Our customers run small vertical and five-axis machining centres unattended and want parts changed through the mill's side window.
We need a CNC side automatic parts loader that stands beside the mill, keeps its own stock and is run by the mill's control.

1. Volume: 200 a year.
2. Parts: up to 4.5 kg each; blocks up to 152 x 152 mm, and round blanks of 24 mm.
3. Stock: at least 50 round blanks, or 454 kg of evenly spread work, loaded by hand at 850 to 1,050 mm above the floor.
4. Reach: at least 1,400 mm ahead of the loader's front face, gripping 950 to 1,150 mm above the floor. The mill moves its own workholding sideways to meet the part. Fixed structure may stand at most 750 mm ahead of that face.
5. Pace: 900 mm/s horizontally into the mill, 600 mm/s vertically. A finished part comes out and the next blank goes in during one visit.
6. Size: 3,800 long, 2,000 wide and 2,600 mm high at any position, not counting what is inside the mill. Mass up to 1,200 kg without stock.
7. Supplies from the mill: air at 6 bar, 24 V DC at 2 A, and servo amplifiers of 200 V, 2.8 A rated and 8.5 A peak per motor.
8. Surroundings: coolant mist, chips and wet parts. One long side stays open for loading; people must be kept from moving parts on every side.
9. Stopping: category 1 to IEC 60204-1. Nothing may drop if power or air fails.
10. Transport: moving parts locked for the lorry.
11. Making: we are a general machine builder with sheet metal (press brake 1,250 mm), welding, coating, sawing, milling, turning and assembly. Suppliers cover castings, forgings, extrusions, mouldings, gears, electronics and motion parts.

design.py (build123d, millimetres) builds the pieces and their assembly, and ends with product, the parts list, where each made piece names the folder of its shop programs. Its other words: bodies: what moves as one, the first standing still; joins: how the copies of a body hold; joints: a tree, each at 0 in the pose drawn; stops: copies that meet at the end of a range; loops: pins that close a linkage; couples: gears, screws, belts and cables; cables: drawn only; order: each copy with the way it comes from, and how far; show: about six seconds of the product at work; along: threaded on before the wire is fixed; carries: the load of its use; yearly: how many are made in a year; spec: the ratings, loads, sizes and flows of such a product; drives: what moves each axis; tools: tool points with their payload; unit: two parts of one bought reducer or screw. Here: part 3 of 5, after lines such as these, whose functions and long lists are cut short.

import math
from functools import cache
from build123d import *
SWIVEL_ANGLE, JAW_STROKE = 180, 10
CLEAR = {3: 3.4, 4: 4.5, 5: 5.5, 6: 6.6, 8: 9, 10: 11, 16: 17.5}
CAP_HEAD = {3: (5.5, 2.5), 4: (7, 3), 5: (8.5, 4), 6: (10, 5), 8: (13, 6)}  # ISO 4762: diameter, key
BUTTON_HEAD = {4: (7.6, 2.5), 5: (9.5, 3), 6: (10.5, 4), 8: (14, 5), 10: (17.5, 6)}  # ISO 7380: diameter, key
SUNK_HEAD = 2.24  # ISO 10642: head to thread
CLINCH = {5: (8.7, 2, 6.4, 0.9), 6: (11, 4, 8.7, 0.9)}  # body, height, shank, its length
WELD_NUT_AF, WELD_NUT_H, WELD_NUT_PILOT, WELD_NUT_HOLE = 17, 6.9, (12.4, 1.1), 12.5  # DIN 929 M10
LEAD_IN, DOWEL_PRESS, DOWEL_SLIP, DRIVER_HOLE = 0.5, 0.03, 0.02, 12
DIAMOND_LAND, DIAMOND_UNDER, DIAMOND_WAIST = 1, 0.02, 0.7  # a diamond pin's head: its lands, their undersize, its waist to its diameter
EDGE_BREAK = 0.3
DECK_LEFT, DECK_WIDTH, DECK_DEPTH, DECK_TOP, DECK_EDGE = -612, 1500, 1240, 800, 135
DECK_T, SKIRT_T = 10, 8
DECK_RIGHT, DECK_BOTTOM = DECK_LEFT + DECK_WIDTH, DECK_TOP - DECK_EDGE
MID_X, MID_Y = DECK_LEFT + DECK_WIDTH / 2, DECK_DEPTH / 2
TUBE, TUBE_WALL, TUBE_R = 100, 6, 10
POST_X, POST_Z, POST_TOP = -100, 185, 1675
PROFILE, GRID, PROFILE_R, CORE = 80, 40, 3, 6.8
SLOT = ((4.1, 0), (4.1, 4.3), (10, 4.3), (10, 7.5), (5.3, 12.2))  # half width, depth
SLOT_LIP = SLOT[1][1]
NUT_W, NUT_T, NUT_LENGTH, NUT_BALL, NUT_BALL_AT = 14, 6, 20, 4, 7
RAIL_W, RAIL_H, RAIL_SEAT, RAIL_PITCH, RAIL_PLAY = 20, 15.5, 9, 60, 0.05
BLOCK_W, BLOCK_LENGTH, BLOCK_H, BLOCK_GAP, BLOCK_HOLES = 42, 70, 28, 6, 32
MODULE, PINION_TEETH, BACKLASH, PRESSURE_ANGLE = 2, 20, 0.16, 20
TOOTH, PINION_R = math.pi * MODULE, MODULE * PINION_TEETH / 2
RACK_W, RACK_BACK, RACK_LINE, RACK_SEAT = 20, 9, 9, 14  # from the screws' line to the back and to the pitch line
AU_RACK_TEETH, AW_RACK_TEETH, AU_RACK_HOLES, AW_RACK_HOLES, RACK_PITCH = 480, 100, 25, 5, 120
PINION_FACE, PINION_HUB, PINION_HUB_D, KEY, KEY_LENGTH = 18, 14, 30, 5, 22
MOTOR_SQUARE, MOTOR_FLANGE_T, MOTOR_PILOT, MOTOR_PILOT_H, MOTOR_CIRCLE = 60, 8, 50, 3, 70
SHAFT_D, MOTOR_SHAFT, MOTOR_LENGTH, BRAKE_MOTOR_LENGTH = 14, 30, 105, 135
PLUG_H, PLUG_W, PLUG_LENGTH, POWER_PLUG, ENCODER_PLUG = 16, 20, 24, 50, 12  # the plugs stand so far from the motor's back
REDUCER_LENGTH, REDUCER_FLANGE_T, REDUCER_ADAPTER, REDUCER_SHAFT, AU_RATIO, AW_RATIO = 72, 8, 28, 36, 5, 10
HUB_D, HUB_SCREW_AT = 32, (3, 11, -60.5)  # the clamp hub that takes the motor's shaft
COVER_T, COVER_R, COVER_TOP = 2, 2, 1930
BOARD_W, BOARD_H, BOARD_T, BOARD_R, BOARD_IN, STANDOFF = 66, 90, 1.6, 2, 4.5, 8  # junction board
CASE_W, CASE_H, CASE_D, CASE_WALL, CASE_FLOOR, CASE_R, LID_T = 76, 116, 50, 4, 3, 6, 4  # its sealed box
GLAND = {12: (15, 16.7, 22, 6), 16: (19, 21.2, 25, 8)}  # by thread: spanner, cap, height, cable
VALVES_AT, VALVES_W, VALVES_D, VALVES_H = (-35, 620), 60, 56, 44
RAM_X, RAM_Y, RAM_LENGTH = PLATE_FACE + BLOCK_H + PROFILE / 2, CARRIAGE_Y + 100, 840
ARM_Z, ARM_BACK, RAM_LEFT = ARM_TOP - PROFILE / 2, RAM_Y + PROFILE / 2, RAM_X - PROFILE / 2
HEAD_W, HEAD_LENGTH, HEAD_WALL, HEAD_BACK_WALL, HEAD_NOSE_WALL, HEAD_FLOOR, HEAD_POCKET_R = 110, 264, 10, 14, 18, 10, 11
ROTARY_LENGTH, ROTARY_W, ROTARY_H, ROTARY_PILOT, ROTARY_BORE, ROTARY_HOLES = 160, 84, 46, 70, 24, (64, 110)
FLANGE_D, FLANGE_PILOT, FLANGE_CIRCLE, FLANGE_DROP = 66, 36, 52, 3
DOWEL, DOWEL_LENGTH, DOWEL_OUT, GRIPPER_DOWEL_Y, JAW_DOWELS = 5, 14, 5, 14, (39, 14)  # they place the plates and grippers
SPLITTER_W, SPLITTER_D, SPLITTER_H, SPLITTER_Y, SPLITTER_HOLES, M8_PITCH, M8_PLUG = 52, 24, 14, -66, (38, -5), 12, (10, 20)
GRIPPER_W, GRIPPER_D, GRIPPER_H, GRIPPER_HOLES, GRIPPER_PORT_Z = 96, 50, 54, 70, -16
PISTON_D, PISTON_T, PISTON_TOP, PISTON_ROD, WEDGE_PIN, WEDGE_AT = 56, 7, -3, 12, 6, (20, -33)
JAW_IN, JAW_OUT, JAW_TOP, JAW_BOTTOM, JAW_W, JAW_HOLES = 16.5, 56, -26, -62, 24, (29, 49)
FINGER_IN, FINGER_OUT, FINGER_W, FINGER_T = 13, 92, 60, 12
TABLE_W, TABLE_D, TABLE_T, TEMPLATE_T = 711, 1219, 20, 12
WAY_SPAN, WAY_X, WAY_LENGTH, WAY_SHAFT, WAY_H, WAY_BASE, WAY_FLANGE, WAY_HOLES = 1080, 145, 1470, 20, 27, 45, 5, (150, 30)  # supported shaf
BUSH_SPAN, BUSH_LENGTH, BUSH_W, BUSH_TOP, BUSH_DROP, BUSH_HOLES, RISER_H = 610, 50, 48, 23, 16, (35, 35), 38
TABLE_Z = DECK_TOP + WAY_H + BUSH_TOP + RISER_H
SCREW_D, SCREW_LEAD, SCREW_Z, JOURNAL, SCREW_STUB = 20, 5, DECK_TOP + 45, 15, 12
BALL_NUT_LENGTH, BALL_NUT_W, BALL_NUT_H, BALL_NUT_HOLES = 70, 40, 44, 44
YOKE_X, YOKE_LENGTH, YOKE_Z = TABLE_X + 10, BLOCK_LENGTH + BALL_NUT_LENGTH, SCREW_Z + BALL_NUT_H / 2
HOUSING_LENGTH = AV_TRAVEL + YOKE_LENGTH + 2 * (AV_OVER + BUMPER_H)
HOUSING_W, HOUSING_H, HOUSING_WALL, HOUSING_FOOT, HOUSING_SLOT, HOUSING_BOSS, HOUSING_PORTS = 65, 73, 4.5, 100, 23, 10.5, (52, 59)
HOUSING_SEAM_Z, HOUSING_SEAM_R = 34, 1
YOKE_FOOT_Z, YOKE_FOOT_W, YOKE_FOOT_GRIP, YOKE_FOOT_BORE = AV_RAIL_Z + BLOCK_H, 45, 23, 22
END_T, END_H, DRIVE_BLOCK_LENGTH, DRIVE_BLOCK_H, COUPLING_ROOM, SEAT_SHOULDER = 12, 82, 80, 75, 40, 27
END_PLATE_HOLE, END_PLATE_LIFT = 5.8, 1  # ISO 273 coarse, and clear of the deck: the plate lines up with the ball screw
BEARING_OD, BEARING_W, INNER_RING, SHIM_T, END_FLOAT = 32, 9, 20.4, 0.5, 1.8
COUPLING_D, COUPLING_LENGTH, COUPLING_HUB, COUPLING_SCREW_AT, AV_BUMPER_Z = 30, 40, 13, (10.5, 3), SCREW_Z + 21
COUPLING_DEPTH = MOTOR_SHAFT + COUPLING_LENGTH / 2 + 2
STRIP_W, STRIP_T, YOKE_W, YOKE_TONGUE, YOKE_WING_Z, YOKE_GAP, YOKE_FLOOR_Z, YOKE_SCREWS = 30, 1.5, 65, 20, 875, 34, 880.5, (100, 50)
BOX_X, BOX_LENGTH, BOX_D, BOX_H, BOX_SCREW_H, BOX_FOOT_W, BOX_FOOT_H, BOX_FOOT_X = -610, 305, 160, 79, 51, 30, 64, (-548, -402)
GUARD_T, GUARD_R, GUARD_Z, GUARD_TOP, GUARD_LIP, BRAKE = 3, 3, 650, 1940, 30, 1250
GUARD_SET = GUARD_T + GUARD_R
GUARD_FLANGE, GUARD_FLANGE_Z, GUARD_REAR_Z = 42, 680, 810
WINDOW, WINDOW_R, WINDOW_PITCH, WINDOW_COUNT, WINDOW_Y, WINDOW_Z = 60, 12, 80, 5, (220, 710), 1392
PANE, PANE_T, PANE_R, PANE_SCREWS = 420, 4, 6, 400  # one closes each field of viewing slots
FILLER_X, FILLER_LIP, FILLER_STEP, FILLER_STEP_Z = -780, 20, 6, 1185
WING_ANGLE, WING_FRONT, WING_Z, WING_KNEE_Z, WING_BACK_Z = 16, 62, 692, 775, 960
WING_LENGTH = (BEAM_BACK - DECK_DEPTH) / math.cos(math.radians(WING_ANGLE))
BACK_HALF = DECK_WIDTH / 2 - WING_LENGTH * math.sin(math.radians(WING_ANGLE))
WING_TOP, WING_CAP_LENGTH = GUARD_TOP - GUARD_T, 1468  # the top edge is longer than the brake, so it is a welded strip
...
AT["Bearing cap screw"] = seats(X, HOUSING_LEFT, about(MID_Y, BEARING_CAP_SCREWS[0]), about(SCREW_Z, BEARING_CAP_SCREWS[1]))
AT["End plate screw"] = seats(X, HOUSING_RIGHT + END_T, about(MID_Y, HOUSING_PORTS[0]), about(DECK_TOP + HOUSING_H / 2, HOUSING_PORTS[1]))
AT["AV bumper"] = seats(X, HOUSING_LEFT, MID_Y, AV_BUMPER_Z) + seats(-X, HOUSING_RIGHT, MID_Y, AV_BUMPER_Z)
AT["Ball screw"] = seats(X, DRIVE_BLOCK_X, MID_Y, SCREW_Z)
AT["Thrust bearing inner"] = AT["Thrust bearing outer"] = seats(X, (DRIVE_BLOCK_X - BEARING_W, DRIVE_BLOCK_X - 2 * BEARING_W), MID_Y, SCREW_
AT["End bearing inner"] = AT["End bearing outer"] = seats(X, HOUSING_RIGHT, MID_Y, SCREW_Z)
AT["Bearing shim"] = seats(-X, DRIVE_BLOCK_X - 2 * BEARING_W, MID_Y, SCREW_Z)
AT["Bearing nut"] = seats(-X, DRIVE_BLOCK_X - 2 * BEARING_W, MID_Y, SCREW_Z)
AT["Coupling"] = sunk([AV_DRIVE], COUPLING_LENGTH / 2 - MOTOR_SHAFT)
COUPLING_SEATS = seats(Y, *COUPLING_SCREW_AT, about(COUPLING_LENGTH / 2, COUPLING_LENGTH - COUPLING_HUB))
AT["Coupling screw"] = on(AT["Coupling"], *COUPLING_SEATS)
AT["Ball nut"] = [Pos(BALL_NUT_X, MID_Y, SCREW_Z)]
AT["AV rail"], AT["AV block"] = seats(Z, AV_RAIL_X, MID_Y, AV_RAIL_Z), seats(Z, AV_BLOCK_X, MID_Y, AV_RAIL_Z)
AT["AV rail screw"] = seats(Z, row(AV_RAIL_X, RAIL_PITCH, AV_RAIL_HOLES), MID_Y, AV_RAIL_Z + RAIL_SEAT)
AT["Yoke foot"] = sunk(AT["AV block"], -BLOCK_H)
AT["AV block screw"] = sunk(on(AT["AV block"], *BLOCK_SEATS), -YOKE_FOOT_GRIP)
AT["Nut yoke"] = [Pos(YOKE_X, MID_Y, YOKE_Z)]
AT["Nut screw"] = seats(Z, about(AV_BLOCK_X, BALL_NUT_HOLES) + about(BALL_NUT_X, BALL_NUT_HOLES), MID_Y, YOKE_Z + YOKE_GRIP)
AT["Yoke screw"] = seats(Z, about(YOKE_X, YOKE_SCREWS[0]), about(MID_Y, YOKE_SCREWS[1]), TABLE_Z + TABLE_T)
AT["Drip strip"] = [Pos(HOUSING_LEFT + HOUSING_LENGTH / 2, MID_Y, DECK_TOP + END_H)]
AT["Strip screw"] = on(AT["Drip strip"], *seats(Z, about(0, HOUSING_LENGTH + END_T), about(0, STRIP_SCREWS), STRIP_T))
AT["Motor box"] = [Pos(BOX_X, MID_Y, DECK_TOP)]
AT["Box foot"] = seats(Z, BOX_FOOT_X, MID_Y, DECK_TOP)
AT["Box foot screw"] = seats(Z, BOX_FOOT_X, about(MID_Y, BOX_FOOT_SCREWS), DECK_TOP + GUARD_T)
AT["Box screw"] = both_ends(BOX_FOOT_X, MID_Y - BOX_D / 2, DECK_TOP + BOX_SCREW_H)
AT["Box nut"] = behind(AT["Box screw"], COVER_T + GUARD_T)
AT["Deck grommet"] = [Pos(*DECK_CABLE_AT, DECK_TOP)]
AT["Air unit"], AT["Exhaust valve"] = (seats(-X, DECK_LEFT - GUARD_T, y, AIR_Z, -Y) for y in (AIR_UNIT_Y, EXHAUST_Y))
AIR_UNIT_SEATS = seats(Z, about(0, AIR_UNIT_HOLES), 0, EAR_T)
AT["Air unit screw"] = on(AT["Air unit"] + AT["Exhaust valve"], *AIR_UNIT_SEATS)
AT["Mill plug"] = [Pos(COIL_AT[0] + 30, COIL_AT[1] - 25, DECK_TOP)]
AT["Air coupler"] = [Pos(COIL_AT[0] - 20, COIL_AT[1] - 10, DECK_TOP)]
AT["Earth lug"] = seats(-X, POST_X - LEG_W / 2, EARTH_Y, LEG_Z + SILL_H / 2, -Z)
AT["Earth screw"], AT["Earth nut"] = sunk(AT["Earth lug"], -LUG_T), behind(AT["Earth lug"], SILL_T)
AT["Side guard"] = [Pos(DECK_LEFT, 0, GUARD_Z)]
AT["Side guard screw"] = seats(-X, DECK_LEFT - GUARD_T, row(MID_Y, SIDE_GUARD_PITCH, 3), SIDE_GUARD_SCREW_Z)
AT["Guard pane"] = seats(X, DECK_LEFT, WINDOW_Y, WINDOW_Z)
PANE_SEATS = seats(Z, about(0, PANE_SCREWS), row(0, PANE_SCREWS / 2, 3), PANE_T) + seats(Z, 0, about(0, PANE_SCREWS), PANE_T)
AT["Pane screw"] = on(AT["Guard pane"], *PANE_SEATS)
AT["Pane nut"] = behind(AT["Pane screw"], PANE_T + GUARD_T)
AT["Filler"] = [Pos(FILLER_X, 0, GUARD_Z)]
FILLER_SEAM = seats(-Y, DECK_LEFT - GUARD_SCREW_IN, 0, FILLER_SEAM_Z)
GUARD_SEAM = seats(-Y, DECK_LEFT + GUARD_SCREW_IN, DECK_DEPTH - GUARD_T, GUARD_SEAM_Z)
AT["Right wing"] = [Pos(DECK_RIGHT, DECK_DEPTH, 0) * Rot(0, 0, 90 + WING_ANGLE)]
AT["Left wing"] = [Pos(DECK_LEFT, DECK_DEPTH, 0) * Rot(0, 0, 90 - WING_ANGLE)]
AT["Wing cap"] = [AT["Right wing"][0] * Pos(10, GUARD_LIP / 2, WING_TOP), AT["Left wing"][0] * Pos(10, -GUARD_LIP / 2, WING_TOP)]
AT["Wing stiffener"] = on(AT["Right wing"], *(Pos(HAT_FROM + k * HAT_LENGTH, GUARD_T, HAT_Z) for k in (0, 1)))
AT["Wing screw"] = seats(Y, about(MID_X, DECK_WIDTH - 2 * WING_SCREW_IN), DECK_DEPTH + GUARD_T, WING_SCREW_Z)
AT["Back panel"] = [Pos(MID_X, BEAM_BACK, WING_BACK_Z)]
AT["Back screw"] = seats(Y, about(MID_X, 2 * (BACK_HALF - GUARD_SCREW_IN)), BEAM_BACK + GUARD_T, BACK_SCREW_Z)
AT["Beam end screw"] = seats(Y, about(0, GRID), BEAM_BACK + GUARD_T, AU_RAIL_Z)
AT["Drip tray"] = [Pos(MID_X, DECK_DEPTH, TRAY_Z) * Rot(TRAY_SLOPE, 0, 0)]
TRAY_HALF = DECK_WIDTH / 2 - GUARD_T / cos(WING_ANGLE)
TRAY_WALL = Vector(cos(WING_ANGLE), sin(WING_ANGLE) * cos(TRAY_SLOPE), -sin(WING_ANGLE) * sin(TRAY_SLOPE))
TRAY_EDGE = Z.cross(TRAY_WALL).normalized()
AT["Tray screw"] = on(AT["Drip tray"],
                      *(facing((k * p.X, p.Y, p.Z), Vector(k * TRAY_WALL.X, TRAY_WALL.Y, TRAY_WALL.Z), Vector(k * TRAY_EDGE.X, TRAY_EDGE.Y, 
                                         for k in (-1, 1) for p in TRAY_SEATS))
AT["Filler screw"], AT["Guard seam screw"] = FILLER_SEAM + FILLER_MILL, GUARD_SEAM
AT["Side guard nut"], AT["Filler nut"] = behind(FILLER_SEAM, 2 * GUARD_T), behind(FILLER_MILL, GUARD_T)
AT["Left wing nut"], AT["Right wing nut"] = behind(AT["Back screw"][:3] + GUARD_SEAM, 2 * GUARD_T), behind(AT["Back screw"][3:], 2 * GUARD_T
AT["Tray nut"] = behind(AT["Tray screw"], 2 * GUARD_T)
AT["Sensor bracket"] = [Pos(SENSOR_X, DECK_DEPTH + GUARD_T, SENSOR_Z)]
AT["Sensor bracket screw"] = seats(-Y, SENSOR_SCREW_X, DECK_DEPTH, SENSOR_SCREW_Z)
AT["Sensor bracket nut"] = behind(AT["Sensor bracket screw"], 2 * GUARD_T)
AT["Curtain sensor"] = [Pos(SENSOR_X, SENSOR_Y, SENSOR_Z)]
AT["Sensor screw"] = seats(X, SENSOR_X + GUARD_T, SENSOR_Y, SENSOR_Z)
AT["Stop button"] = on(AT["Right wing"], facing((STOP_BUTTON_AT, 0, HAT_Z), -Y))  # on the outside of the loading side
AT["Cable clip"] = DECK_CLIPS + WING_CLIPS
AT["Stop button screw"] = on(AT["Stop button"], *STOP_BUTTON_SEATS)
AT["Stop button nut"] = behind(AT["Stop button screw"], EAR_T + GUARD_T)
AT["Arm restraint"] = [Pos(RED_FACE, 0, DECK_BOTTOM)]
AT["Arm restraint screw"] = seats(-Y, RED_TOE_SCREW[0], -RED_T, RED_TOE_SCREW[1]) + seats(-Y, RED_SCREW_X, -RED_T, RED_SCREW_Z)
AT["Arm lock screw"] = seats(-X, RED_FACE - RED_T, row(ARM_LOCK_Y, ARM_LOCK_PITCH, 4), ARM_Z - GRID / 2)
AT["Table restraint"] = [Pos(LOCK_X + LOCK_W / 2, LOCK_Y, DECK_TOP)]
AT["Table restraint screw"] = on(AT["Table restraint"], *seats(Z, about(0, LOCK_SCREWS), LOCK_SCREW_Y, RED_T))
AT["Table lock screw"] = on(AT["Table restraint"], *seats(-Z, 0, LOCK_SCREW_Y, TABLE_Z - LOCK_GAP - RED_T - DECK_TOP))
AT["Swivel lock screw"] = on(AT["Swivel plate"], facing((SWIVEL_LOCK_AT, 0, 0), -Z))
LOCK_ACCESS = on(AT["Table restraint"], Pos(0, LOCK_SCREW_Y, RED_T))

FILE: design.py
def housing_section():
    half, wall, boss = HOUSING_W / 2, HOUSING_WALL, HOUSING_BOSS
    outer = [(HOUSING_FOOT / 2, 0), (HOUSING_FOOT / 2, wall), (half, wall), (half, HOUSING_H), (HOUSING_SLOT / 2, HOUSING_H)]
    inner = [(HOUSING_SLOT / 2, HOUSING_H - wall), (half - boss, HOUSING_H - wall), (half - boss, HOUSING_H - boss - 1),
             (half - wall, HOUSING_H - boss - 1), (half - wall, boss + 1), (half - boss, boss + 1), (half - boss, wall)]
    with BuildSketch() as section:
        add(outline(mirrored(outer + inner), 1))
        with Locations([(p.position.X, p.position.Y) for p in own("Screw housing", AT["End plate screw"])]):
            Circle(tap_drill(5) / 2, mode=Mode.SUBTRACT)
        with Locations([(x, HOUSING_SEAM_Z) for x in (-half, half)]):
            Circle(HOUSING_SEAM_R, mode=Mode.SUBTRACT)
    return section.sketch


def make_screw_housing():
    with BuildPart() as part:
        extrude(housing_section(), HOUSING_LENGTH, Z)
        drill(own("Screw housing", sunk(AT["End plate screw"], END_T)), 5, 16)
        drill(own("Screw housing", AT["Housing screw"]), CLEAR[6], HOUSING_WALL)
        drill(own("Screw housing", sunk(AT["AV rail screw"], RAIL_SEAT)), CLEAR[5], HOUSING_WALL)
    return part.part


def make_drive_block():
    """Holds the screw's two thrust bearings and the servo in line."""
    name, floor = "Drive block", DECK_TOP - SCREW_Z
    motor_face = own(name, behind([AV_DRIVE], 0))
    with BuildPart() as part:
        brick((-DRIVE_BLOCK_LENGTH, 0), about(0, HOUSING_W), (floor, floor + DRIVE_BLOCK_H))
        drill(motor_face, MOTOR_PILOT, MOTOR_PILOT_H + 1)  # H7
        drill(motor_face, COUPLING_ROOM, COUPLING_DEPTH)
        drill(motor_face, SEAT_SHOULDER, DRIVE_BLOCK_LENGTH)
        drill(seats(X, 0, 0, 0), BEARING_OD, 2 * BEARING_W + SHIM_T)  # H7
        break_bore(part, BEARING_OD)
        break_bore(part, MOTOR_PILOT)
        drill(own(name, sunk(AT["Coupling screw"], -DRIVE_BLOCK_H)), 9, DRIVE_BLOCK_H)  # lets them in
        tap(own(name, sunk(AT["Servo screw"][8:], MOTOR_FLANGE_T) + sunk(AT["Bearing cap screw"], END_T)), 5, 11)
        tap(own(name, sunk(AT["Drive block screw"], DECK_T)), 6, 14)
    return part.part


def end_blank(lift=0):
    brick((0, END_T), about(0, HOUSING_W), (DECK_TOP - SCREW_Z + lift, DECK_TOP - SCREW_Z + END_H))


def make_bearing_cap():
    name = "Bearing cap"
    with BuildPart() as part:
        end_blank()
        drill(seats(X, END_T, 0, 0), SEAT_SHOULDER - 2, END_T)
        countersink(own(name, AT["Bearing cap screw"]), 5, END_T)
        drill(own(name, AT["AV bumper"][:1]), 4, END_T)
        tap(own(name, sunk(AT["Strip screw"][:2], STRIP_T)), 4, 8)
    return part.part


def make_end_plate():
    name = "End plate"
    with BuildPart() as part:
        end_blank(END_PLATE_LIFT)
        drill(seats(-X, 0, 0, 0), BEARING_OD, BEARING_W + END_FLOAT)  # H7; the bearing floats in it
        break_bore(part, BEARING_OD)
        drill(own(name, AT["End plate screw"]), END_PLATE_HOLE, END_T)
        drill(own(name, AT["AV bumper"][1:]), 4, END_T)
        tap(own(name, sunk(AT["Strip screw"][2:], STRIP_T)), 4, 8)
    return part.part


def make_nut_yoke():
    """Joins the ball nut to the guided foot, and goes up through the housing's slot and round the drip strip to the table."""
    wing, floor, top = YOKE_WING_Z - YOKE_Z, YOKE_FLOOR_Z - YOKE_Z, TABLE_Z - YOKE_Z
    with BuildPart() as part:
        half = [(YOKE_TONGUE / 2, 0), (YOKE_TONGUE / 2, wing), (YOKE_W / 2, wing), (YOKE_W / 2, top), (YOKE_GAP / 2, top), (YOKE_GAP / 2, floor)]
        extrude(Plane.YZ * outline(mirrored(half)), YOKE_LENGTH / 2, both=True)
        counterbore(own("Nut yoke", AT["Nut screw"]), 6, floor, YOKE_GRIP)
        drill(own("Nut yoke", sunk(AT["Yoke screw"], TABLE_T)), 6, top - wing)
    return part.part

def make_yoke_foot():
    """Stands on the guide block, clear round the ball screw."""
    name, top = "Yoke foot", YOKE_Z - YOKE_FOOT_Z
    with BuildPart() as part:
        half = [(YOKE_FOOT_W / 2, 0), (YOKE_FOOT_W / 2, YOKE_FOOT_GRIP), (YOKE_TONGUE / 2, YOKE_FOOT_GRIP), (YOKE_TONGUE / 2, top)]
        extrude(Plane.YZ * outline(mirrored(half)), BLOCK_LENGTH / 2, both=True)
        drill(seats(X, BLOCK_LENGTH / 2, 0, SCREW_Z - YOKE_FOOT_Z), YOKE_FOOT_BORE, BLOCK_LENGTH)
        drill(own(name, AT["AV block screw"]), CLEAR[5], YOKE_FOOT_GRIP)
        drill(own(name, sunk(AT["Nut screw"][:2], YOKE_GRIP)), 6, YOKE_Z - SCREW_Z)
    return part.part


def make_drip_strip(edge=EDGE_BREAK):
    with BuildPart() as part:
        with BuildSketch():
            RectangleRounded(HOUSING_LENGTH + 2 * END_T, STRIP_W, 2)
        extrude(amount=STRIP_T)
        break_edges(part, STRIP_T, edge)
        drill(own("Drip strip", AT["Strip screw"]), CLEAR[4], STRIP_T)
    return part.part


def make_motor_box(edge=EDGE_BREAK):
    with BuildPart() as part:
        extrude(Plane.YZ * folded([(BOX_D / 2, 0), (BOX_D / 2, BOX_H), (-BOX_D / 2, BOX_H), (-BOX_D / 2, 0)], COVER_T, COVER_R), BOX_LENGTH, X)
        break_edges(part, COVER_T, edge)
        drill(own("Motor box", AT["Box screw"]), CLEAR[5], COVER_T)
    return part.part


def make_box_foot():
    """Holds the motor box from inside"""
    half = BOX_D / 2 - COVER_T
    with BuildPart() as part:
        extrude(Plane.YZ * folded([(-half, BOX_FOOT_H), (-half, 0), (half, 0), (half, BOX_FOOT_H)], GUARD_T, GUARD_R), BOX_FOOT_W / 2, both=True)
        drill(own("Box foot", AT["Box foot screw"]), CLEAR[6], GUARD_T)
        drill(own("Box foot", AT["Box nut"]), CLINCH[5][2], GUARD_T)
    return part.part


# ---------------------------------------------------------------- guards

def viewing_slot(edge):
    """What one opening takes out of the side guard, with its broken edges."""
    with BuildPart(mode=Mode.PRIVATE) as slot:
        with BuildSketch():
            RectangleRounded(WINDOW, WINDOW, WINDOW_R)
        extrude(amount=-GUARD_T)
        if edge:
            for mouth in slot.faces().filter_by(Axis.Z):
                extrude(mouth.translate(mouth.normal_at() * -edge), edge, taper=-45)
    return slot.part


def make_side_guard(edge=EDGE_BREAK):
    name, t, r, height = "Side guard", GUARD_T, GUARD_R, GUARD_TOP - GUARD_Z
    slot = viewing_slot(edge)
    with BuildPart() as part:
        brick((-t, 0), (t + GUARD_SET, DECK_DEPTH - GUARD_SET), (0, height - GUARD_SET))
        flange((0, t, GUARD_FLANGE_Z - GUARD_Z), (0, t, GUARD_FLANGE_Z - GUARD_Z + BRAKE), -Y, -X, GUARD_FLANGE, t, r)
        flange((-t, DECK_DEPTH, GUARD_REAR_Z - GUARD_Z), (-t, DECK_DEPTH, height - 10), Y, X, GUARD_FLANGE, t, r)
        flange((0, 12, height), (0, DECK_DEPTH - 10, height), Z, -X, GUARD_LIP, t, r)
        break_edges(part, t, edge)
        drill(own(name, AT["Side guard screw"]), CLEAR[8], t)
        drill(own(name, sunk(AT["Air unit screw"], EAR_T)), CLEAR[6], t)
        drill(own(name, AT["Side guard nut"]), CLINCH[6][2], t)
        drill(own(name, AT["Pane nut"]), CLINCH[5][2], t)
        drill(own(name, GUARD_SEAM), CLEAR[6], t)
        with Locations(seats(X, 0, WINDOW_Y, WINDOW_Z - GUARD_Z)):  # two fields of viewing slots
            with GridLocations(WINDOW_PITCH, WINDOW_PITCH, WINDOW_COUNT, WINDOW_COUNT):
                add(slot, mode=Mode.SUBTRACT)
    return part.part


def make_guard_pane():
    """Its wide holes let it grow with heat."""
    with BuildPart() as part:
        with BuildSketch():
            RectangleRounded(PANE, PANE, PANE_R)
        extrude(amount=PANE_T)
        drill(PANE_SEATS, CLEAR[6], PANE_T)
    return part.part


def make_filler(edge=EDGE_BREAK):
    t, r, height, width, step = GUARD_T, GUARD_R, GUARD_TOP - GUARD_Z, DECK_LEFT - FILLER_X, FILLER_STEP_Z - GUARD_Z
    with BuildPart() as part:
        face = [(GUARD_SET, 0), (width, 0), (width, step), (width - FILLER_STEP, step), (width - FILLER_STEP, height - GUARD_SET),
                (GUARD_SET, height - GUARD_SET)]
        sheet(Plane.XZ.offset(-t), face, t)
        flange((0, t, GUARD_FLANGE_Z - GUARD_Z), (0, t, GUARD_FLANGE_Z - GUARD_Z + BRAKE), -X, -Y, FILLER_LIP, t, r)
        flange((GUARD_SET + 2, t, height), (width - FILLER_STEP, t, height), Z, -Y, FILLER_LIP, t, r)
        break_edges(part, t, edge)
        drill(own("Filler", FILLER_SEAM), CLEAR[6], t)
        drill(own("Filler", AT["Filler nut"]), CLINCH[6][2], t)
    return part.part


def wing(name, side, edge):
    """A rear side panel, x along it; side 1 has its inside toward +y."""
    t, r, inward = GUARD_T, GUARD_R, side * Y
    front, back = setback(t, r, 90 + WING_ANGLE), WING_LENGTH - setback(t, r, 90 - WING_ANGLE)
    with BuildPart() as part:
        # The knee in the lower edge lets a driver reach the flange's screws
        lower = [(front, WING_Z), (front + GUARD_LIP, WING_Z), (front + WING_FRONT, WING_KNEE_Z), (back - WING_FRONT, WING_BACK_Z),
                 (back, WING_BACK_Z)]
        extrude(Plane.XZ * outline([*lower, (back, WING_TOP), (front, WING_TOP)]), t, inward)
        flange((0, 0, WING_Z), (0, 0, WING_TOP), -X, inward, WING_FRONT, t, r, 90 + WING_ANGLE)
        flange((WING_LENGTH, 0, WING_BACK_Z), (WING_LENGTH, 0, WING_TOP - 8), X, inward, GUARD_FLANGE, t, r, 90 - WING_ANGLE)
        break_edges(part, t, edge)
        drill(own(name, AT["Wing screw"]), CLEAR[8], t)
        drill(own(name, sunk(AT["Deck bolt"][-1:], -t)), 19, t)  # room for its head
        drill(own(name, AT["Tray screw"]), CLEAR[6], t)
        drill(own(name, AT[f"{name} nut"]), CLINCH[6][2], t)
        drill(own(name, AT["Sensor bracket screw"]), CLEAR[5], t)
        drill(own(name, AT["Stop button nut"]), CLINCH[5][2], t)
    return part.part


def make_right_wing(edge=EDGE_BREAK):
    return wing("Right wing", 1, edge)


def make_left_wing(edge=EDGE_BREAK):
    return wing("Left wing", -1, edge)


def make_wing_cap(edge=EDGE_BREAK):
    with BuildPart() as part:
        brick((0, WING_CAP_LENGTH), about(0, GUARD_LIP), (0, GUARD_T))
        break_edges(part, GUARD_T, edge)
    return part.part


def make_wing_stiffener(edge=EDGE_BREAK):
    half, t = HAT_W / 2, COVER_T
    with BuildPart() as part:
        hat = [(0, half + HAT_FLANGE), (0, half - t), (HAT_H - t, half - t), (HAT_H - t, t - half), (0, t - half), (0, -half - HAT_FLANGE)]
        extrude(Plane.YZ * folded(hat, t, COVER_R), HAT_LENGTH, X)
        break_edges(part, t, edge)
    return part.part


def make_back_panel(edge=EDGE_BREAK):
    half, height = BACK_HALF - 3, GUARD_TOP - WING_BACK_Z
    with BuildPart() as part:
        brick(about(0, 2 * half), (0, GUARD_T), (0, height - GUARD_SET))
        flange((-half, GUARD_T, height), (half, GUARD_T, height), Z, -Y, GUARD_LIP - 8, GUARD_T, GUARD_R)
        break_edges(part, GUARD_T, edge)
        drill(own("Back panel", AT["Back screw"]), CLEAR[6], GUARD_T)
        drill(own("Back panel", AT["Beam end screw"]), CLEAR[8], GUARD_T)
    return part.part


def make_drip_tray(edge=EDGE_BREAK):
    """Slopes to the deck, so that coolant from the parts runs back."""
    out = TRAY_EDGE.cross(Z)
    angle = TRAY_WALL.get_angle(-Z)
    inset = setback(GUARD_T, GUARD_R, angle)
    side = [TRAY_HALF * X + TRAY_EDGE * s - out * inset for s in (12, TRAY_LENGTH / TRAY_EDGE.Y)]
    with BuildPart() as part:
        sheet(Plane.XY, mirrored([(TRAY_SPOUT_HALF, -TRAY_SPOUT), (TRAY_SPOUT_HALF, side[0].Y), *((p.X, p.Y) for p in side)]), GUARD_T)
        for k in (1, -1):
            start, end = (Vector(k * p.X, p.Y) for p in (TRAY_HALF * X + TRAY_EDGE * s for s in (TRAY_FROM, TRAY_FROM + TRAY_LIP_LENGTH)))
            flange(start, end, Vector(k * out.X, out.Y), Z, TRAY_LIP, GUARD_T, GUARD_R, angle)
        brick(about(POST_X - MID_X, TUBE + 8), (-TRAY_SPOUT, TUBE + 16), (0, GUARD_T), Mode.SUBTRACT)  # round the rear post
        break_edges(part, GUARD_T, edge)
        drill(own("Drip tray", AT["Tray nut"]), CLINCH[6][2], GUARD_T)
    return part.part


def make_sensor_bracket():
    low, high = (z - SENSOR_Z for z in SENSOR_BRACKET_Z)
    width, stem = SENSOR_SCREW_X + 11 - SENSOR_X, 22
    with BuildPart() as part:
        edge = [(GUARD_SET, low), (width, low), (width, high), (width - stem, high), (width - stem, -low), (GUARD_SET, -low)]
        sheet(Plane.XZ.offset(-GUARD_T), edge, GUARD_T)
        flange((0, GUARD_T, low), (0, GUARD_T, -low), -X, -Y, DECK_DEPTH + 2 * GUARD_T - SENSOR_Y + 12, GUARD_T, GUARD_R)
        drill(own("Sensor bracket", AT["Sensor bracket nut"]), CLINCH[5][2], GUARD_T)
        drill(own("Sensor bracket", AT["Sensor screw"]), CLEAR[6], GUARD_T)
    return part.part


def make_arm_restraint(edge=EDGE_BREAK):
    height, inset, toe = RED_TOP - DECK_BOTTOM, setback(RED_T, RED_R), RED_X - RED_FACE
    with BuildPart() as part:
        sheet(Plane.XZ, [(-inset, 0), (-inset, height), (-RED_NECK, height), (toe, RED_TOE), (toe, 0)], RED_T)
        flange((0, 0, 0), (0, 0, height), X, -Y, RED_HEEL, RED_T, RED_R)
        sheet(Plane.YZ.offset(-RED_T), [(-RED_HEEL, height), (-RED_REACH, height), (-RED_REACH, height - RED_ARM_H), (-RED_HEEL, height / 3)], RED_T)
        break_edges(part, RED_T, edge)
        drill(own("Arm restraint", AT["Arm restraint screw"]), CLEAR[6], RED_T)
        drill(own("Arm restraint", AT["Arm lock screw"]), 6, RED_T)
    return part.part


def make_table_restraint():
    height, inset = TABLE_Z - LOCK_GAP - DECK_TOP, setback(RED_T, RED_R)
    with BuildPart() as part:
        brick(about(0, LOCK_W), (0, RED_T), (inset, height - inset))
        flange((-LOCK_W / 2, 0, 0), (LOCK_W / 2, 0, 0), -Z, Y, LOCK_D, RED_T, RED_R)
        flange((-LOCK_TAB / 2, 0, height), (LOCK_TAB / 2, 0, height), Z, Y, LOCK_D, RED_T, RED_R)
        drill(own("Table restraint", AT["Table restraint screw"]), CLEAR[6], RED_T)
        drill(own("Table restraint", AT["Table lock screw"]), 6, RED_T)
        drill(own("Table restraint", LOCK_ACCESS), DRIVER_HOLE, RED_T)
    return part.part


# ---------------------------------------------------------------- bought parts

def hexagon(across, z0, z1, mode=Mode.ADD):
    with BuildSketch(Plane.XY.offset(z0), mode=Mode.PRIVATE) as sketch:
        RegularPolygon(across / 2, 6, major_radius=False)
    extrude(sketch.sketch, z1 - z0, Z, mode=mode)


def turned(points):
    """A round body from its half section (radius, z)."""
    revolve(Plane.XZ * outline(points), Axis.Z)

@cache
def make_screw(standard, d, length):
    tip = min(0.6, 0.12 * d)
    shank = [(0, -length), (d / 2 - tip, -length), (d / 2, tip - length)]
    with BuildPart() as part:
        if standard == "ISO4762":
            head, key, top = *CAP_HEAD[d], d
            turned(shank + [(d / 2, 0), (head / 2, 0), (head / 2, 0.9 * d), (0.45 * head, d), (0, d)])
        elif standard == "ISO7380":
            head, key, top = *BUTTON_HEAD[d], 0.55 * d
            with BuildSketch(Plane.XZ):
                with BuildLine():
                    Polyline((0.2 * head, top), (0, top), *shank, (d / 2, 0), (head / 2, 0), (head / 2, 0.15 * top))
                    ThreePointArc((head / 2, 0.15 * top), (0.37 * head, 0.68 * top), (0.2 * head, top))
                make_face()
            revolve(axis=Axis.Z)
        elif standard == "ISO10642":
            head, key, top = SUNK_HEAD * d, BUTTON_HEAD[d][1], 0
            turned(shank + [(d / 2, (d - head) / 2), (head / 2, 0), (0, 0)])
        else:
            key, top = d / 2, 0
            turned(shank + [(d / 2, 0), (0, 0)])
        hexagon(key, top - 0.4 * d, top, Mode.SUBTRACT)
    return part.part


@cache
def make_clinch_nut(d):
    body, height, shank, length = CLINCH[d]
    with BuildPart() as part:
        turned([(d / 2, -length), (shank / 2, -length), (shank / 2, 0), (body / 2, 0), (body / 2, height), (d / 2, height)])
    return part.part


@cache
def make_slot_nut():
    with BuildPart() as part:
        Box(NUT_LENGTH, NUT_W, NUT_T, align=HANGING)
        disc(8, -NUT_T, 0, Mode.SUBTRACT)
        with Locations((NUT_BALL_AT, 0, SLOT_LIP - SLOT[-1][1] + NUT_BALL / 2)):  # the sprung ball holds it where it is pushed
            Sphere(NUT_BALL / 2)
    return part.part


def make_levelling_screw():
    with BuildPart() as part:
        disc(10, -6, 0)
        hexagon(24, 0, 10)
        disc(16, 10, 70)
    return part.part


def make_nut(d, across, height):
    with BuildPart() as part:
        hexagon(across, 0, height)
        disc(d, 0, height, Mode.SUBTRACT)
    return part.part


@cache
def make_weld_nut():
    with BuildPart() as part:
        hexagon(WELD_NUT_AF, 0, WELD_NUT_H)
        disc(WELD_NUT_PILOT[0], -WELD_NUT_PILOT[1], 0)
        disc(10, -WELD_NUT_PILOT[1], WELD_NUT_H, Mode.SUBTRACT)
    return part.part


def make_foot_cap():
    with BuildPart() as part:
        with BuildSketch():
            RectangleRounded(TUBE, TUBE, TUBE_R)
        extrude(amount=4)
        extrude(box_tube(TUBE - 2 * TUBE_WALL, TUBE - 2 * TUBE_WALL, 2, TUBE_R - TUBE_WALL), -20)
    return part.part


def rail_section(play=0):
    half = RAIL_W / 2 + play
    return outline(mirrored([(half, 0), (half, 4), (half - 2.5, 6.5), (half - 2.5, 9), (half, 11.5), (half, RAIL_H - 1.5 + play),
                             (half - 1.5, RAIL_H + play)]))


def make_rail(holes, length):
    with BuildPart() as part:
        extrude(Plane.YZ * rail_section(), length / 2, both=True)
        counterbore(seats(Z, row(0, RAIL_PITCH, holes), 0, RAIL_SEAT), 5, RAIL_H, RAIL_SEAT)
    return part.part


@cache
def make_guide_block():
    with BuildPart() as part:
        brick(about(0, BLOCK_LENGTH - 20), about(0, BLOCK_W), (BLOCK_GAP, BLOCK_H))
        brick(about(0, BLOCK_LENGTH), about(0, BLOCK_W - 1), (BLOCK_GAP, BLOCK_H - 1))  # ball returns and wipers
        extrude(Plane.YZ * rail_section(RAIL_PLAY), BLOCK_LENGTH, both=True, mode=Mode.SUBTRACT)
        drill(BLOCK_SEATS, 5, 9)
    return part.part


def make_rack(teeth, holes):
    """The pitch line lies at y = RACK_LINE, with a gap at x = 0."""
    root, tip, half = RACK_LINE - 1.25 * MODULE, RACK_LINE + MODULE, TOOTH / 4 - BACKLASH / 4
    flanks = [(k * (half - (y - RACK_LINE) * tan(PRESSURE_ANGLE)), y) for k, y in ((-1, root), (-1, tip), (1, tip), (1, root))]
    end = teeth * TOOTH / 2
    with BuildPart() as part:
        sheet(Plane.XY, [(end, root), (end, -RACK_BACK), (-end, -RACK_BACK), (-end, root),
                         *((x + u, v) for x in row(0, TOOTH, teeth) for u, v in flanks)], RACK_W)
        counterbore(seats(Z, row(0, RACK_PITCH, holes), 0, RACK_SEAT), 5, RACK_W, RACK_SEAT)
    return part.part


@cache
def make_pinion():
    base, root, tip = PINION_R * cos(PRESSURE_ANGLE), PINION_R - 1.25 * MODULE, PINION_R + MODULE

    def flank(r, middle, side):
        roll = math.degrees(math.acos(min(base / r, 1)))
        half = 90 / PINION_TEETH - math.degrees(BACKLASH / 4 / PINION_R + tan(roll) - tan(PRESSURE_ANGLE)) + roll - PRESSURE_ANGLE
        return r * cos(middle + side * half), r * sin(middle + side * half)

    with BuildPart() as part:
        with BuildSketch():
            with BuildLine():
                for k in range(PINION_TEETH):
                    middle = 360 * k / PINION_TEETH
                    for side in (-1, 1):
                        Line(flank(root, middle, side), flank(base, middle, side))
                        Spline(*(flank(base + (tip - base) * u, middle, side) for u in (0, 0.15, 0.4, 0.7, 1)))
                    Line(flank(tip, middle, -1), flank(tip, middle, 1))
                    Line(flank(root, middle, 1), flank(root, middle + 360 / PINION_TEETH, -1))
            make_face()
        extrude(amount=PINION_FACE, dir=Z)
        disc(PINION_HUB_D, -PINION_HUB, 0)
        disc(SHAFT_D, -PINION_HUB, PINION_FACE, Mode.SUBTRACT)
        brick((0, SHAFT_D / 2 + 2.3), about(0, KEY), (-PINION_HUB, PINION_FACE), Mode.SUBTRACT)  # DIN 6885
        drill([facing((0, PINION_HUB_D / 2, -PINION_HUB / 2), Y)], 5, PINION_HUB_D / 2)
    return part.part


def key_outline():
    with BuildSketch() as sketch:
        SlotOverall(KEY_LENGTH, KEY, rotation=90)
    return Plane.YZ * sketch.sketch


def make_pinion_key():
    with BuildPart() as part:
        extrude(key_outline(), KEY, X)
    return part.part


MOTOR_HOLES = bolt_circle(MOTOR_CIRCLE)


def motor_square(z0, z1):
    with BuildSketch(Plane.XY.offset(z0), mode=Mode.PRIVATE) as sketch:
        RectangleRounded(MOTOR_SQUARE, MOTOR_SQUARE, 5)
    extrude(sketch.sketch, z1 - z0, Z)


@cache
def make_servo(length):
    """Case, stator and encoder; the flange lies on z = 0, the plugs stand on +x and open to -y."""
    half = MOTOR_SQUARE / 2
    with BuildPart() as part:
        motor_square(-length, 0)
        for x in (-1, 1):  # corner reliefs for the driver
            for y in (-1, 1):
                brick((x * 19, x * half), (y * 19, y * half), (-length, -MOTOR_FLANGE_T), Mode.SUBTRACT)
        disc(MOTOR_PILOT - 0.02, 0, MOTOR_PILOT_H)
        drill(MOTOR_HOLES, CLEAR[5], MOTOR_FLANGE_T)
        for z in (POWER_PLUG, ENCODER_PLUG):
            brick((half, half + PLUG_H), about(0, PLUG_LENGTH), about(z - length, PLUG_W))
            drill([facing((half + PLUG_H / 2, -PLUG_LENGTH / 2, z - length), -Y)], 8.5, PLUG_LENGTH / 2)
        disc(SHAFT_D + 0.06, -length + 6, MOTOR_PILOT_H, Mode.SUBTRACT)
        disc(32.6, -70.1, -15.9, Mode.SUBTRACT)
    return part.part


@cache
def make_rotor(length):
    with BuildPart() as part:
        disc(SHAFT_D, -length + 8, MOTOR_SHAFT)
        disc(32, -70, -16)
        chamfer(part.edges().sort_by(Axis.Z)[-1], LEAD_IN)
    return part.part


@cache
def make_reducer():
    """Case with ring gear; the output face lies on z = 0."""
    with BuildPart() as part:
        motor_square(-REDUCER_FLANGE_T, 0)
        disc(MOTOR_SQUARE - 2, -REDUCER_LENGTH, 0)
        motor_square(-REDUCER_LENGTH, REDUCER_ADAPTER - REDUCER_LENGTH)
        disc(MOTOR_PILOT - 0.02, 0, MOTOR_PILOT_H)
        drill(MOTOR_HOLES, 5, REDUCER_FLANGE_T)
        drill(behind(MOTOR_HOLES, REDUCER_LENGTH), 5, 12)
        disc(MOTOR_PILOT, -REDUCER_LENGTH, MOTOR_PILOT_H + 1 - REDUCER_LENGTH, Mode.SUBTRACT)
        disc(17.06, -16, MOTOR_PILOT_H, Mode.SUBTRACT)
        disc(44.1, -36.1, -15.9, Mode.SUBTRACT)
        disc(26.06, -44, -36, Mode.SUBTRACT)
        disc(HUB_D + 2, -REDUCER_LENGTH, -44, Mode.SUBTRACT)
        disc(38.06, -52.1, -43.9, Mode.SUBTRACT)
        drill(sunk([HUB_SEAT], -MOTOR_SQUARE / 2), 8, MOTOR_SQUARE / 2)  # for the clamp hub's screw
    return part.part


@cache
def make_reducer_output():
    with BuildPart() as part:
        disc(44, -36, -16)  # planet carrier
        disc(17, -16, REDUCER_SHAFT - PINION_FACE - PINION_HUB)
        disc(SHAFT_D, 0, REDUCER_SHAFT)
        chamfer(part.edges().sort_by(Axis.Z)[-1], LEAD_IN)
        disc(9, -36, -22, Mode.SUBTRACT)
        extrude(Pos(SHAFT_D / 2 - 3, 0, REDUCER_SHAFT / 2 + 2) * key_outline(), KEY, X, mode=Mode.SUBTRACT)
    return part.part


@cache
def make_reducer_input():
    with BuildPart() as part:
        disc(HUB_D, 5 - REDUCER_LENGTH, -52)  # clamp hub
        disc(38, -52, -44)
        disc(26, -44, -37)
        disc(8, -37, -23)  # sun
        disc(SHAFT_D, -REDUCER_LENGTH, MOTOR_SHAFT + 1 - REDUCER_LENGTH, Mode.SUBTRACT)
        brick(about(0, 1), (0, HUB_D), (-REDUCER_LENGTH, -54), Mode.SUBTRACT)
        drill([HUB_SEAT], 4, HUB_D / 2)
        drill([HUB_SEAT], CLEAR[4], HUB_SCREW_AT[0])
        drill(sunk([HUB_SEAT], -HUB_D / 2), 7.4, HUB_D / 2)
    return part.part


@cache
def make_bumper(d, height, stud, length):
    with BuildPart() as part:
        disc(d, 0, height)
        fillet(part.edges().sort_by(Axis.Z)[-1], 2)
        disc(stud, -length, 0)
    return part.part


def make_table_way():
    with BuildPart() as part:
        support = mirrored([(WAY_BASE / 2, 0), (WAY_BASE / 2, WAY_FLANGE), (9.5, WAY_FLANGE), (4, WAY_H - 12), (4, WAY_H)])
        extrude(Plane.YZ * outline(support), WAY_LENGTH / 2, both=True)
        disc(WAY_SHAFT, -WAY_LENGTH / 2, WAY_LENGTH / 2, at=facing((0, 0, WAY_H), X))
        drill(WAY_SEATS, CLEAR[5], WAY_FLANGE)
    return part.part


def make_table_bush():
    with BuildPart() as part:
        brick(about(0, BUSH_LENGTH), about(0, BUSH_W), (-BUSH_DROP, BUSH_TOP))
        disc(WAY_SHAFT + 0.05, -BUSH_LENGTH, BUSH_LENGTH, Mode.SUBTRACT, facing((0, 0, 0), X))
        extrude(Plane.YZ * outline(mirrored([(11, -BUSH_DROP), (5, -7)])), BUSH_LENGTH, both=True, mode=Mode.SUBTRACT)
        drill(BUSH_SEATS, 6, 14)
    return part.part


SCREW_BODY = END_T + HOUSING_LENGTH
SCREW_THREAD = (-2 * BEARING_W - 11, -2 * BEARING_W)  # M15 x 1 for the bearing nut
SCREW_END = MOTOR_SHAFT + 2 - DRIVE_BLOCK_LENGTH


def make_ball_screw():
    with BuildPart() as part:
        disc(SCREW_STUB, SCREW_END, 0)
        disc(JOURNAL, SCREW_THREAD[0], SCREW_BODY + BEARING_W)
        disc(SCREW_D, 0, SCREW_BODY)
        ends = part.edges().filter_by(GeomType.CIRCLE).sort_by(Axis.Z)
        chamfer([ends[0], ends[-1]], LEAD_IN)
    return part.part


BALL_NUT_SEATS = seats(Z, about(0, BALL_NUT_HOLES), 0, BALL_NUT_H / 2)


def make_ball_nut():
    with BuildPart() as part:
        Box(BALL_NUT_LENGTH, BALL_NUT_W, BALL_NUT_H)
        disc(SCREW_D + 0.06, -BALL_NUT_LENGTH, BALL_NUT_LENGTH, Mode.SUBTRACT, facing((0, 0, 0), X))
        drill(BALL_NUT_SEATS, 6, 10)
    return part.part


@cache
def make_ring(bore, outside, width):
    with BuildPart() as part:
        disc(outside, 0, width)
        disc(bore, 0, width, Mode.SUBTRACT)
    return part.part


def make_bearing_nut():
    with BuildPart() as part:
        disc(20, 0, 1)
        disc(25, 1, 8)
        disc(JOURNAL, 0, 8, Mode.SUBTRACT)
        with PolarLocations(12.5, 4):
            Box(4, 4, 16, mode=Mode.SUBTRACT)
        locks = [Rot(0, 0, turn) * facing((12.5, 0, 4.5), X) for turn in (45, 225)]  # its sunk locking screws and their sockets
        drill(locks, 4, 0.5)
        drill(locks, 2, 2)
    return part.part


def make_coupling():
    with BuildPart() as part:
        disc(COUPLING_D, 0, COUPLING_LENGTH)
        disc(SHAFT_D, 0, COUPLING_LENGTH / 2 + 1, Mode.SUBTRACT)
        disc(SCREW_STUB, 0, COUPLING_LENGTH, Mode.SUBTRACT)
        for z in ((0, COUPLING_HUB), (COUPLING_LENGTH - COUPLING_HUB, COUPLING_LENGTH)):  # the slits of its two clamp hubs
            brick((0, COUPLING_D), about(0, 1), z, Mode.SUBTRACT)
        drill(COUPLING_SEATS, 3, COUPLING_D / 2)
        drill(COUPLING_SEATS, CLEAR[3], COUPLING_SCREW_AT[1])
        drill(sunk(COUPLING_SEATS, -COUPLING_D / 2), 5.9, COUPLING_D / 2)
    return part.part


SPLITTER_TAPS = on([Pos(0, SPLITTER_Y, ROTARY_H - SPLITTER_H)], *SPLITTER_SEATS)


def make_swivel_case():
    """Two racks on air pistons turn the hollow pinion; the cushioned stops stand at the front."""
    with BuildPart() as part:
        Box(ROTARY_W, ROTARY_LENGTH, ROTARY_H, align=STANDING)
        fillet(part.edges().filter_by(Axis.Y), 3)
        disc(ROTARY_PILOT - 0.02, -6, 0)
        for x in about(0, 44):
            disc(14, 0, 20, at=facing((x, -ROTARY_LENGTH / 2, ROTARY_H / 2), -Y))
            disc(10, 0, 6, at=facing((x, ROTARY_LENGTH / 2, 12), Y))
        counterbore(ROTARY_SEATS, 6, ROTARY_H - ROTARY_GRIP, ROTARY_GRIP)
        drill(SPLITTER_TAPS, 4, 8)
        disc(32.06, -6, ROTARY_H, Mode.SUBTRACT)
        disc(40.2, 9.9, 36.1, Mode.SUBTRACT)
    return part.part


def make_swivel_flange():
    lift = FLANGE_DROP + HEAD_FLOOR
    with BuildPart() as part:
        disc(FLANGE_PILOT - 0.02, -3, 0)
        disc(FLANGE_D, 0, lift - 6.1)
        disc(32, 0, lift + ROTARY_H)
        disc(40, lift + 10, lift + 36)
        disc(ROTARY_BORE, -3, lift + ROTARY_H, Mode.SUBTRACT)
        drill(behind(bolt_circle(FLANGE_CIRCLE), 0), 6, lift - 6.1)
        drill(seats(-Z, FLANGE_CIRCLE / 2, 0, 0), DOWEL + DOWEL_SLIP, lift - 6.1)
    return part.part


@cache
def make_dowel(d, length):
    with BuildPart() as part:
        disc(d, 0, length)
        chamfer(part.edges().filter_by(GeomType.CIRCLE), d / 10)
    return part.part


def make_diamond_pin(d, length, head):
    """The second pin of a pair: its head, above z = 0, bears only on two lands, and so takes up 0.1 either way in the holes' distance."""
    land = Vector(DIAMOND_LAND, math.sqrt((d - DIAMOND_UNDER) ** 2 - DIAMOND_LAND ** 2)) / 2
    waist = Vector(DIAMOND_WAIST * d / 2, 0)
    with BuildPart() as part:
        disc(d, head - length, 0)
        disc(d - DIAMOND_UNDER, 0, head)
        ends = part.edges().filter_by(GeomType.CIRCLE).sort_by(Axis.Z)
        chamfer([ends[0], ends[-1]], d / 10)
        with BuildSketch():
            Polygon(waist, (land.X, land.Y), (land.X, d), (d, d), (d, -d), (land.X, -d), (land.X, -land.Y), align=None)
            mirror(about=Plane.YZ)
        extrude(amount=head, dir=Z, mode=Mode.SUBTRACT)
    return part.part


def make_sensor_splitter():
    with BuildPart() as part:
        Box(SPLITTER_W, SPLITTER_D, SPLITTER_H, align=STANDING)
        fillet(part.edges().filter_by(Axis.Y), 2)
        drill(SPLITTER_PORTS, 8, 8)
        drill(SPLITTER_SEATS, CLEAR[4], SPLITTER_H)
    return part.part


def make_sensor_plug():
    with BuildPart() as part:
        disc(M8_PLUG[0], 0, M8_PLUG[1])
        chamfer(part.edges().sort_by(Axis.Z)[-1], 1.5)
        disc(8, -7, 0)
    return part.part


GRIPPER_SEATS = seats(Z, about(0, GRIPPER_HOLES), 0, 0)
GRIPPER_PORTS = [facing((k * GRIPPER_W / 2, 0, GRIPPER_PORT_Z), k * X) for k in (1, -1)]


def jaw_section(play=0):
    half, rib = JAW_W / 2 + play, (-48 - play, -38 + play)
    return Plane.YZ * outline(mirrored([(half, JAW_BOTTOM), (half, rib[0]), (half + 6, rib[0]), (half + 6, rib[1]), (half, rib[1]),
                                        (half, JAW_TOP + play)]))


def make_gripper_body():
    """The piston's cross pins run in slanted slots of both jaws, so these close together."""
    floor = PISTON_TOP - PISTON_T - JAW_STROKE
    with BuildPart() as part:
        Box(GRIPPER_W, GRIPPER_D, GRIPPER_H, align=HANGING)
        chamfer(part.edges().filter_by(Axis.Z), 2)
        disc(GRIPPER_D + 14, -GRIPPER_H, 0)
        disc(PISTON_D + 0.06, floor, PISTON_TOP, Mode.SUBTRACT)
        disc(PISTON_ROD + 0.06, JAW_TOP, floor, Mode.SUBTRACT)
        extrude(jaw_section(0.04), GRIPPER_W, both=True, mode=Mode.SUBTRACT)
        drill(GRIPPER_SEATS, 6, 10)
        drill(GRIPPER_DOWEL_SEATS, DOWEL + DOWEL_SLIP, DOWEL_OUT + 1)
        drill(GRIPPER_PORTS, 5, 8)
    return part.part


def make_gripper_piston():
    x, z = WEDGE_AT
    with BuildPart() as part:
        disc(PISTON_D, PISTON_TOP - PISTON_T, PISTON_TOP)
        disc(PISTON_ROD, z, PISTON_TOP)
        brick(about(0, 2 * x + 8), about(0, 8), about(z, 8))
        for k in (1, -1):
            disc(WEDGE_PIN, 1 - JAW_W / 2, JAW_W / 2 - 1, at=facing((k * x, 0, z), Y))
    return part.part


JAW_SEATS = seats(-Z, JAW_HOLES, 0, JAW_BOTTOM)


def make_gripper_jaw():
    x, z = WEDGE_AT
    with BuildPart() as part:
        extrude(Pos(JAW_IN, 0, 0) * jaw_section(), JAW_OUT - JAW_IN, X)
        brick((JAW_IN, x + JAW_STROKE + 5), about(0, 8.4), (z - JAW_STROKE - 5, JAW_TOP), Mode.SUBTRACT)
        with BuildSketch(Plane.XZ):
            with Locations((x + JAW_STROKE / 2, z - JAW_STROKE / 2)):
                SlotCenterToCenter(JAW_STROKE / cos(45), WEDGE_PIN + 0.06, rotation=-45)
        extrude(amount=JAW_W, both=True, mode=Mode.SUBTRACT)
        drill(JAW_SEATS, 6, 12)
        drill(behind(FINGER_DOWEL_SEATS, FINGER_T - JAW_BOTTOM), DOWEL + DOWEL_SLIP, DOWEL_OUT + 1)
    return part.part


def make_air_elbow():
    with BuildPart() as part:
        disc(5, -4, 0)
        hexagon(8, 0, 4)
        disc(10, 4, 14)
        disc(9, 0, 16, at=facing((0, 0, 9), X))
    return part.part


def make_valve_block():
    with BuildPart() as part:
        brick(about(0, VALVES_W + 24), about(0, 20), (-EAR_T, 0))
        brick(about(0, VALVES_W), about(0, VALVES_D), (-20, 0))
        for x in row(0, VALVES_W / 3, 3):
            brick(about(x, 16), about(0, VALVES_D), (-VALVES_H, -20))
        drill(seats(Z, about(0, VALVE_HOLES), 0, 0), CLEAR[4], EAR_T)
    return part.part


def make_pressure_switch():
    with BuildPart() as part:
        brick((-8, 8), (0, 30), (-8, 36))
        brick((-34, 0), (10, 40), (10, 36))
        drill(seats(-Y, 0, 0, 0), 4, 12)
    return part.part


def air_module():
    """Body and wall bracket; z points away from the wall, y upward."""
    brick(about(0, 80), about(0, 24), (0, EAR_T))
    brick(about(0, AIR_BODY), about(0, AIR_BODY), (0, 50))
    drill(AIR_UNIT_SEATS, CLEAR[5], EAR_T)


def make_air_unit():
    upright = facing((0, 0, AIR_PORT_OUT), Y)
    with BuildPart() as part:
        air_module()
        disc(38, -110, 0, at=upright)  # bowl
        disc(30, 0, 56, at=upright)  # knob
        disc(34, 50, 66)  # gauge
    return part.part


def make_exhaust_valve():
    with BuildPart() as part:
        air_module()
        for x in about(0, AIR_BODY / 2):  # a coil for each channel
            brick(about(x, 20), (0, 62), about(AIR_PORT_OUT, 30))
        disc(20, -62, 0, at=facing((0, 0, AIR_PORT_OUT), Y))  # silencer
    return part.part


def make_board_standoff():
    with BuildPart() as part:
        hexagon(5.5, 0, STANDOFF)
        disc(3, -8, 0)
        disc(3, 2, STANDOFF, Mode.SUBTRACT)
    return part.part


def make_junction_box():
    """The board's standoffs screw it to the carriage plate; they are set in thread sealant."""
    with BuildPart() as part:
        with BuildSketch():
            RectangleRounded(CASE_W, CASE_H, CASE_R)
        extrude(amount=CASE_D)
        with BuildSketch(Plane.XY.offset(CASE_FLOOR)):
            Rectangle(CASE_W - 2 * CASE_WALL, CASE_H - 2 * CASE_WALL)
            with GridLocations(CASE_W - 2 * CASE_R, CASE_H - 2 * CASE_R, 2, 2):
                Circle(CASE_R - 1, mode=Mode.SUBTRACT)
        extrude(amount=CASE_D, mode=Mode.SUBTRACT)
        drill(LID_SEATS, 4, 12)
        drill(sunk(BOARD_HOLES, -CASE_FLOOR), CLEAR[3], CASE_FLOOR)
        drill(LEAD_GLANDS, 12, CASE_WALL)
        drill([SIGNAL_GLAND], 16, CASE_WALL)
    return part.part


def make_junction_lid():
    with BuildPart() as part:
        with BuildSketch():
            RectangleRounded(CASE_W, CASE_H, CASE_R)
        extrude(amount=LID_T)
        drill(sunk(LID_SEATS, CASE_D - LID_T), CLEAR[4], LID_T)
    return part.part


def make_gland(d):
    spanner, cap, height, bore = GLAND[d]
    with BuildPart() as part:
        neck = spanner / 2 - 2
        turned([(bore / 2, -8), (d / 2, -8), (d / 2, 0), (neck, 0), (neck, 5.5), (cap / 2, 5.5), (cap / 2, height - 5), (neck, height), (bore / 2, height)])
        hexagon(spanner, 0, 3.5)
        disc(bore, 0, height, Mode.SUBTRACT)
    return part.part


@cache
def make_chain_end():
    with BuildPart() as part:
        Box(CHAIN_CLAMP_HOLES + 14, 24, CHAIN_CLAMP_H, align=STANDING)
        disc(CHAIN_D + 2, -12, 12, Mode.SUBTRACT, facing((0, 0, CHAIN_CLAMP_H / 2), Y))
        drill(seats(Z, about(0, CHAIN_CLAMP_HOLES), 0, CHAIN_CLAMP_H), CLEAR[5], CHAIN_CLAMP_H)
    return part.part


def make_loop_clamp():
    eye = facing((LOOP_X[1] - RAM_X - GRID / 2, 0, LOOP_Y - ARM_BACK), Y)
    with BuildPart() as part:
        brick((-10, GRID / 2), about(0, 20), (0, EAR_T))
        disc(LOOP_D + 5, -10, 10, at=eye)
        disc(LOOP_D + 1, -10, 10, Mode.SUBTRACT, eye)
        drill([Pos(0, 0, EAR_T)], CLEAR[8], EAR_T)
    return part.part
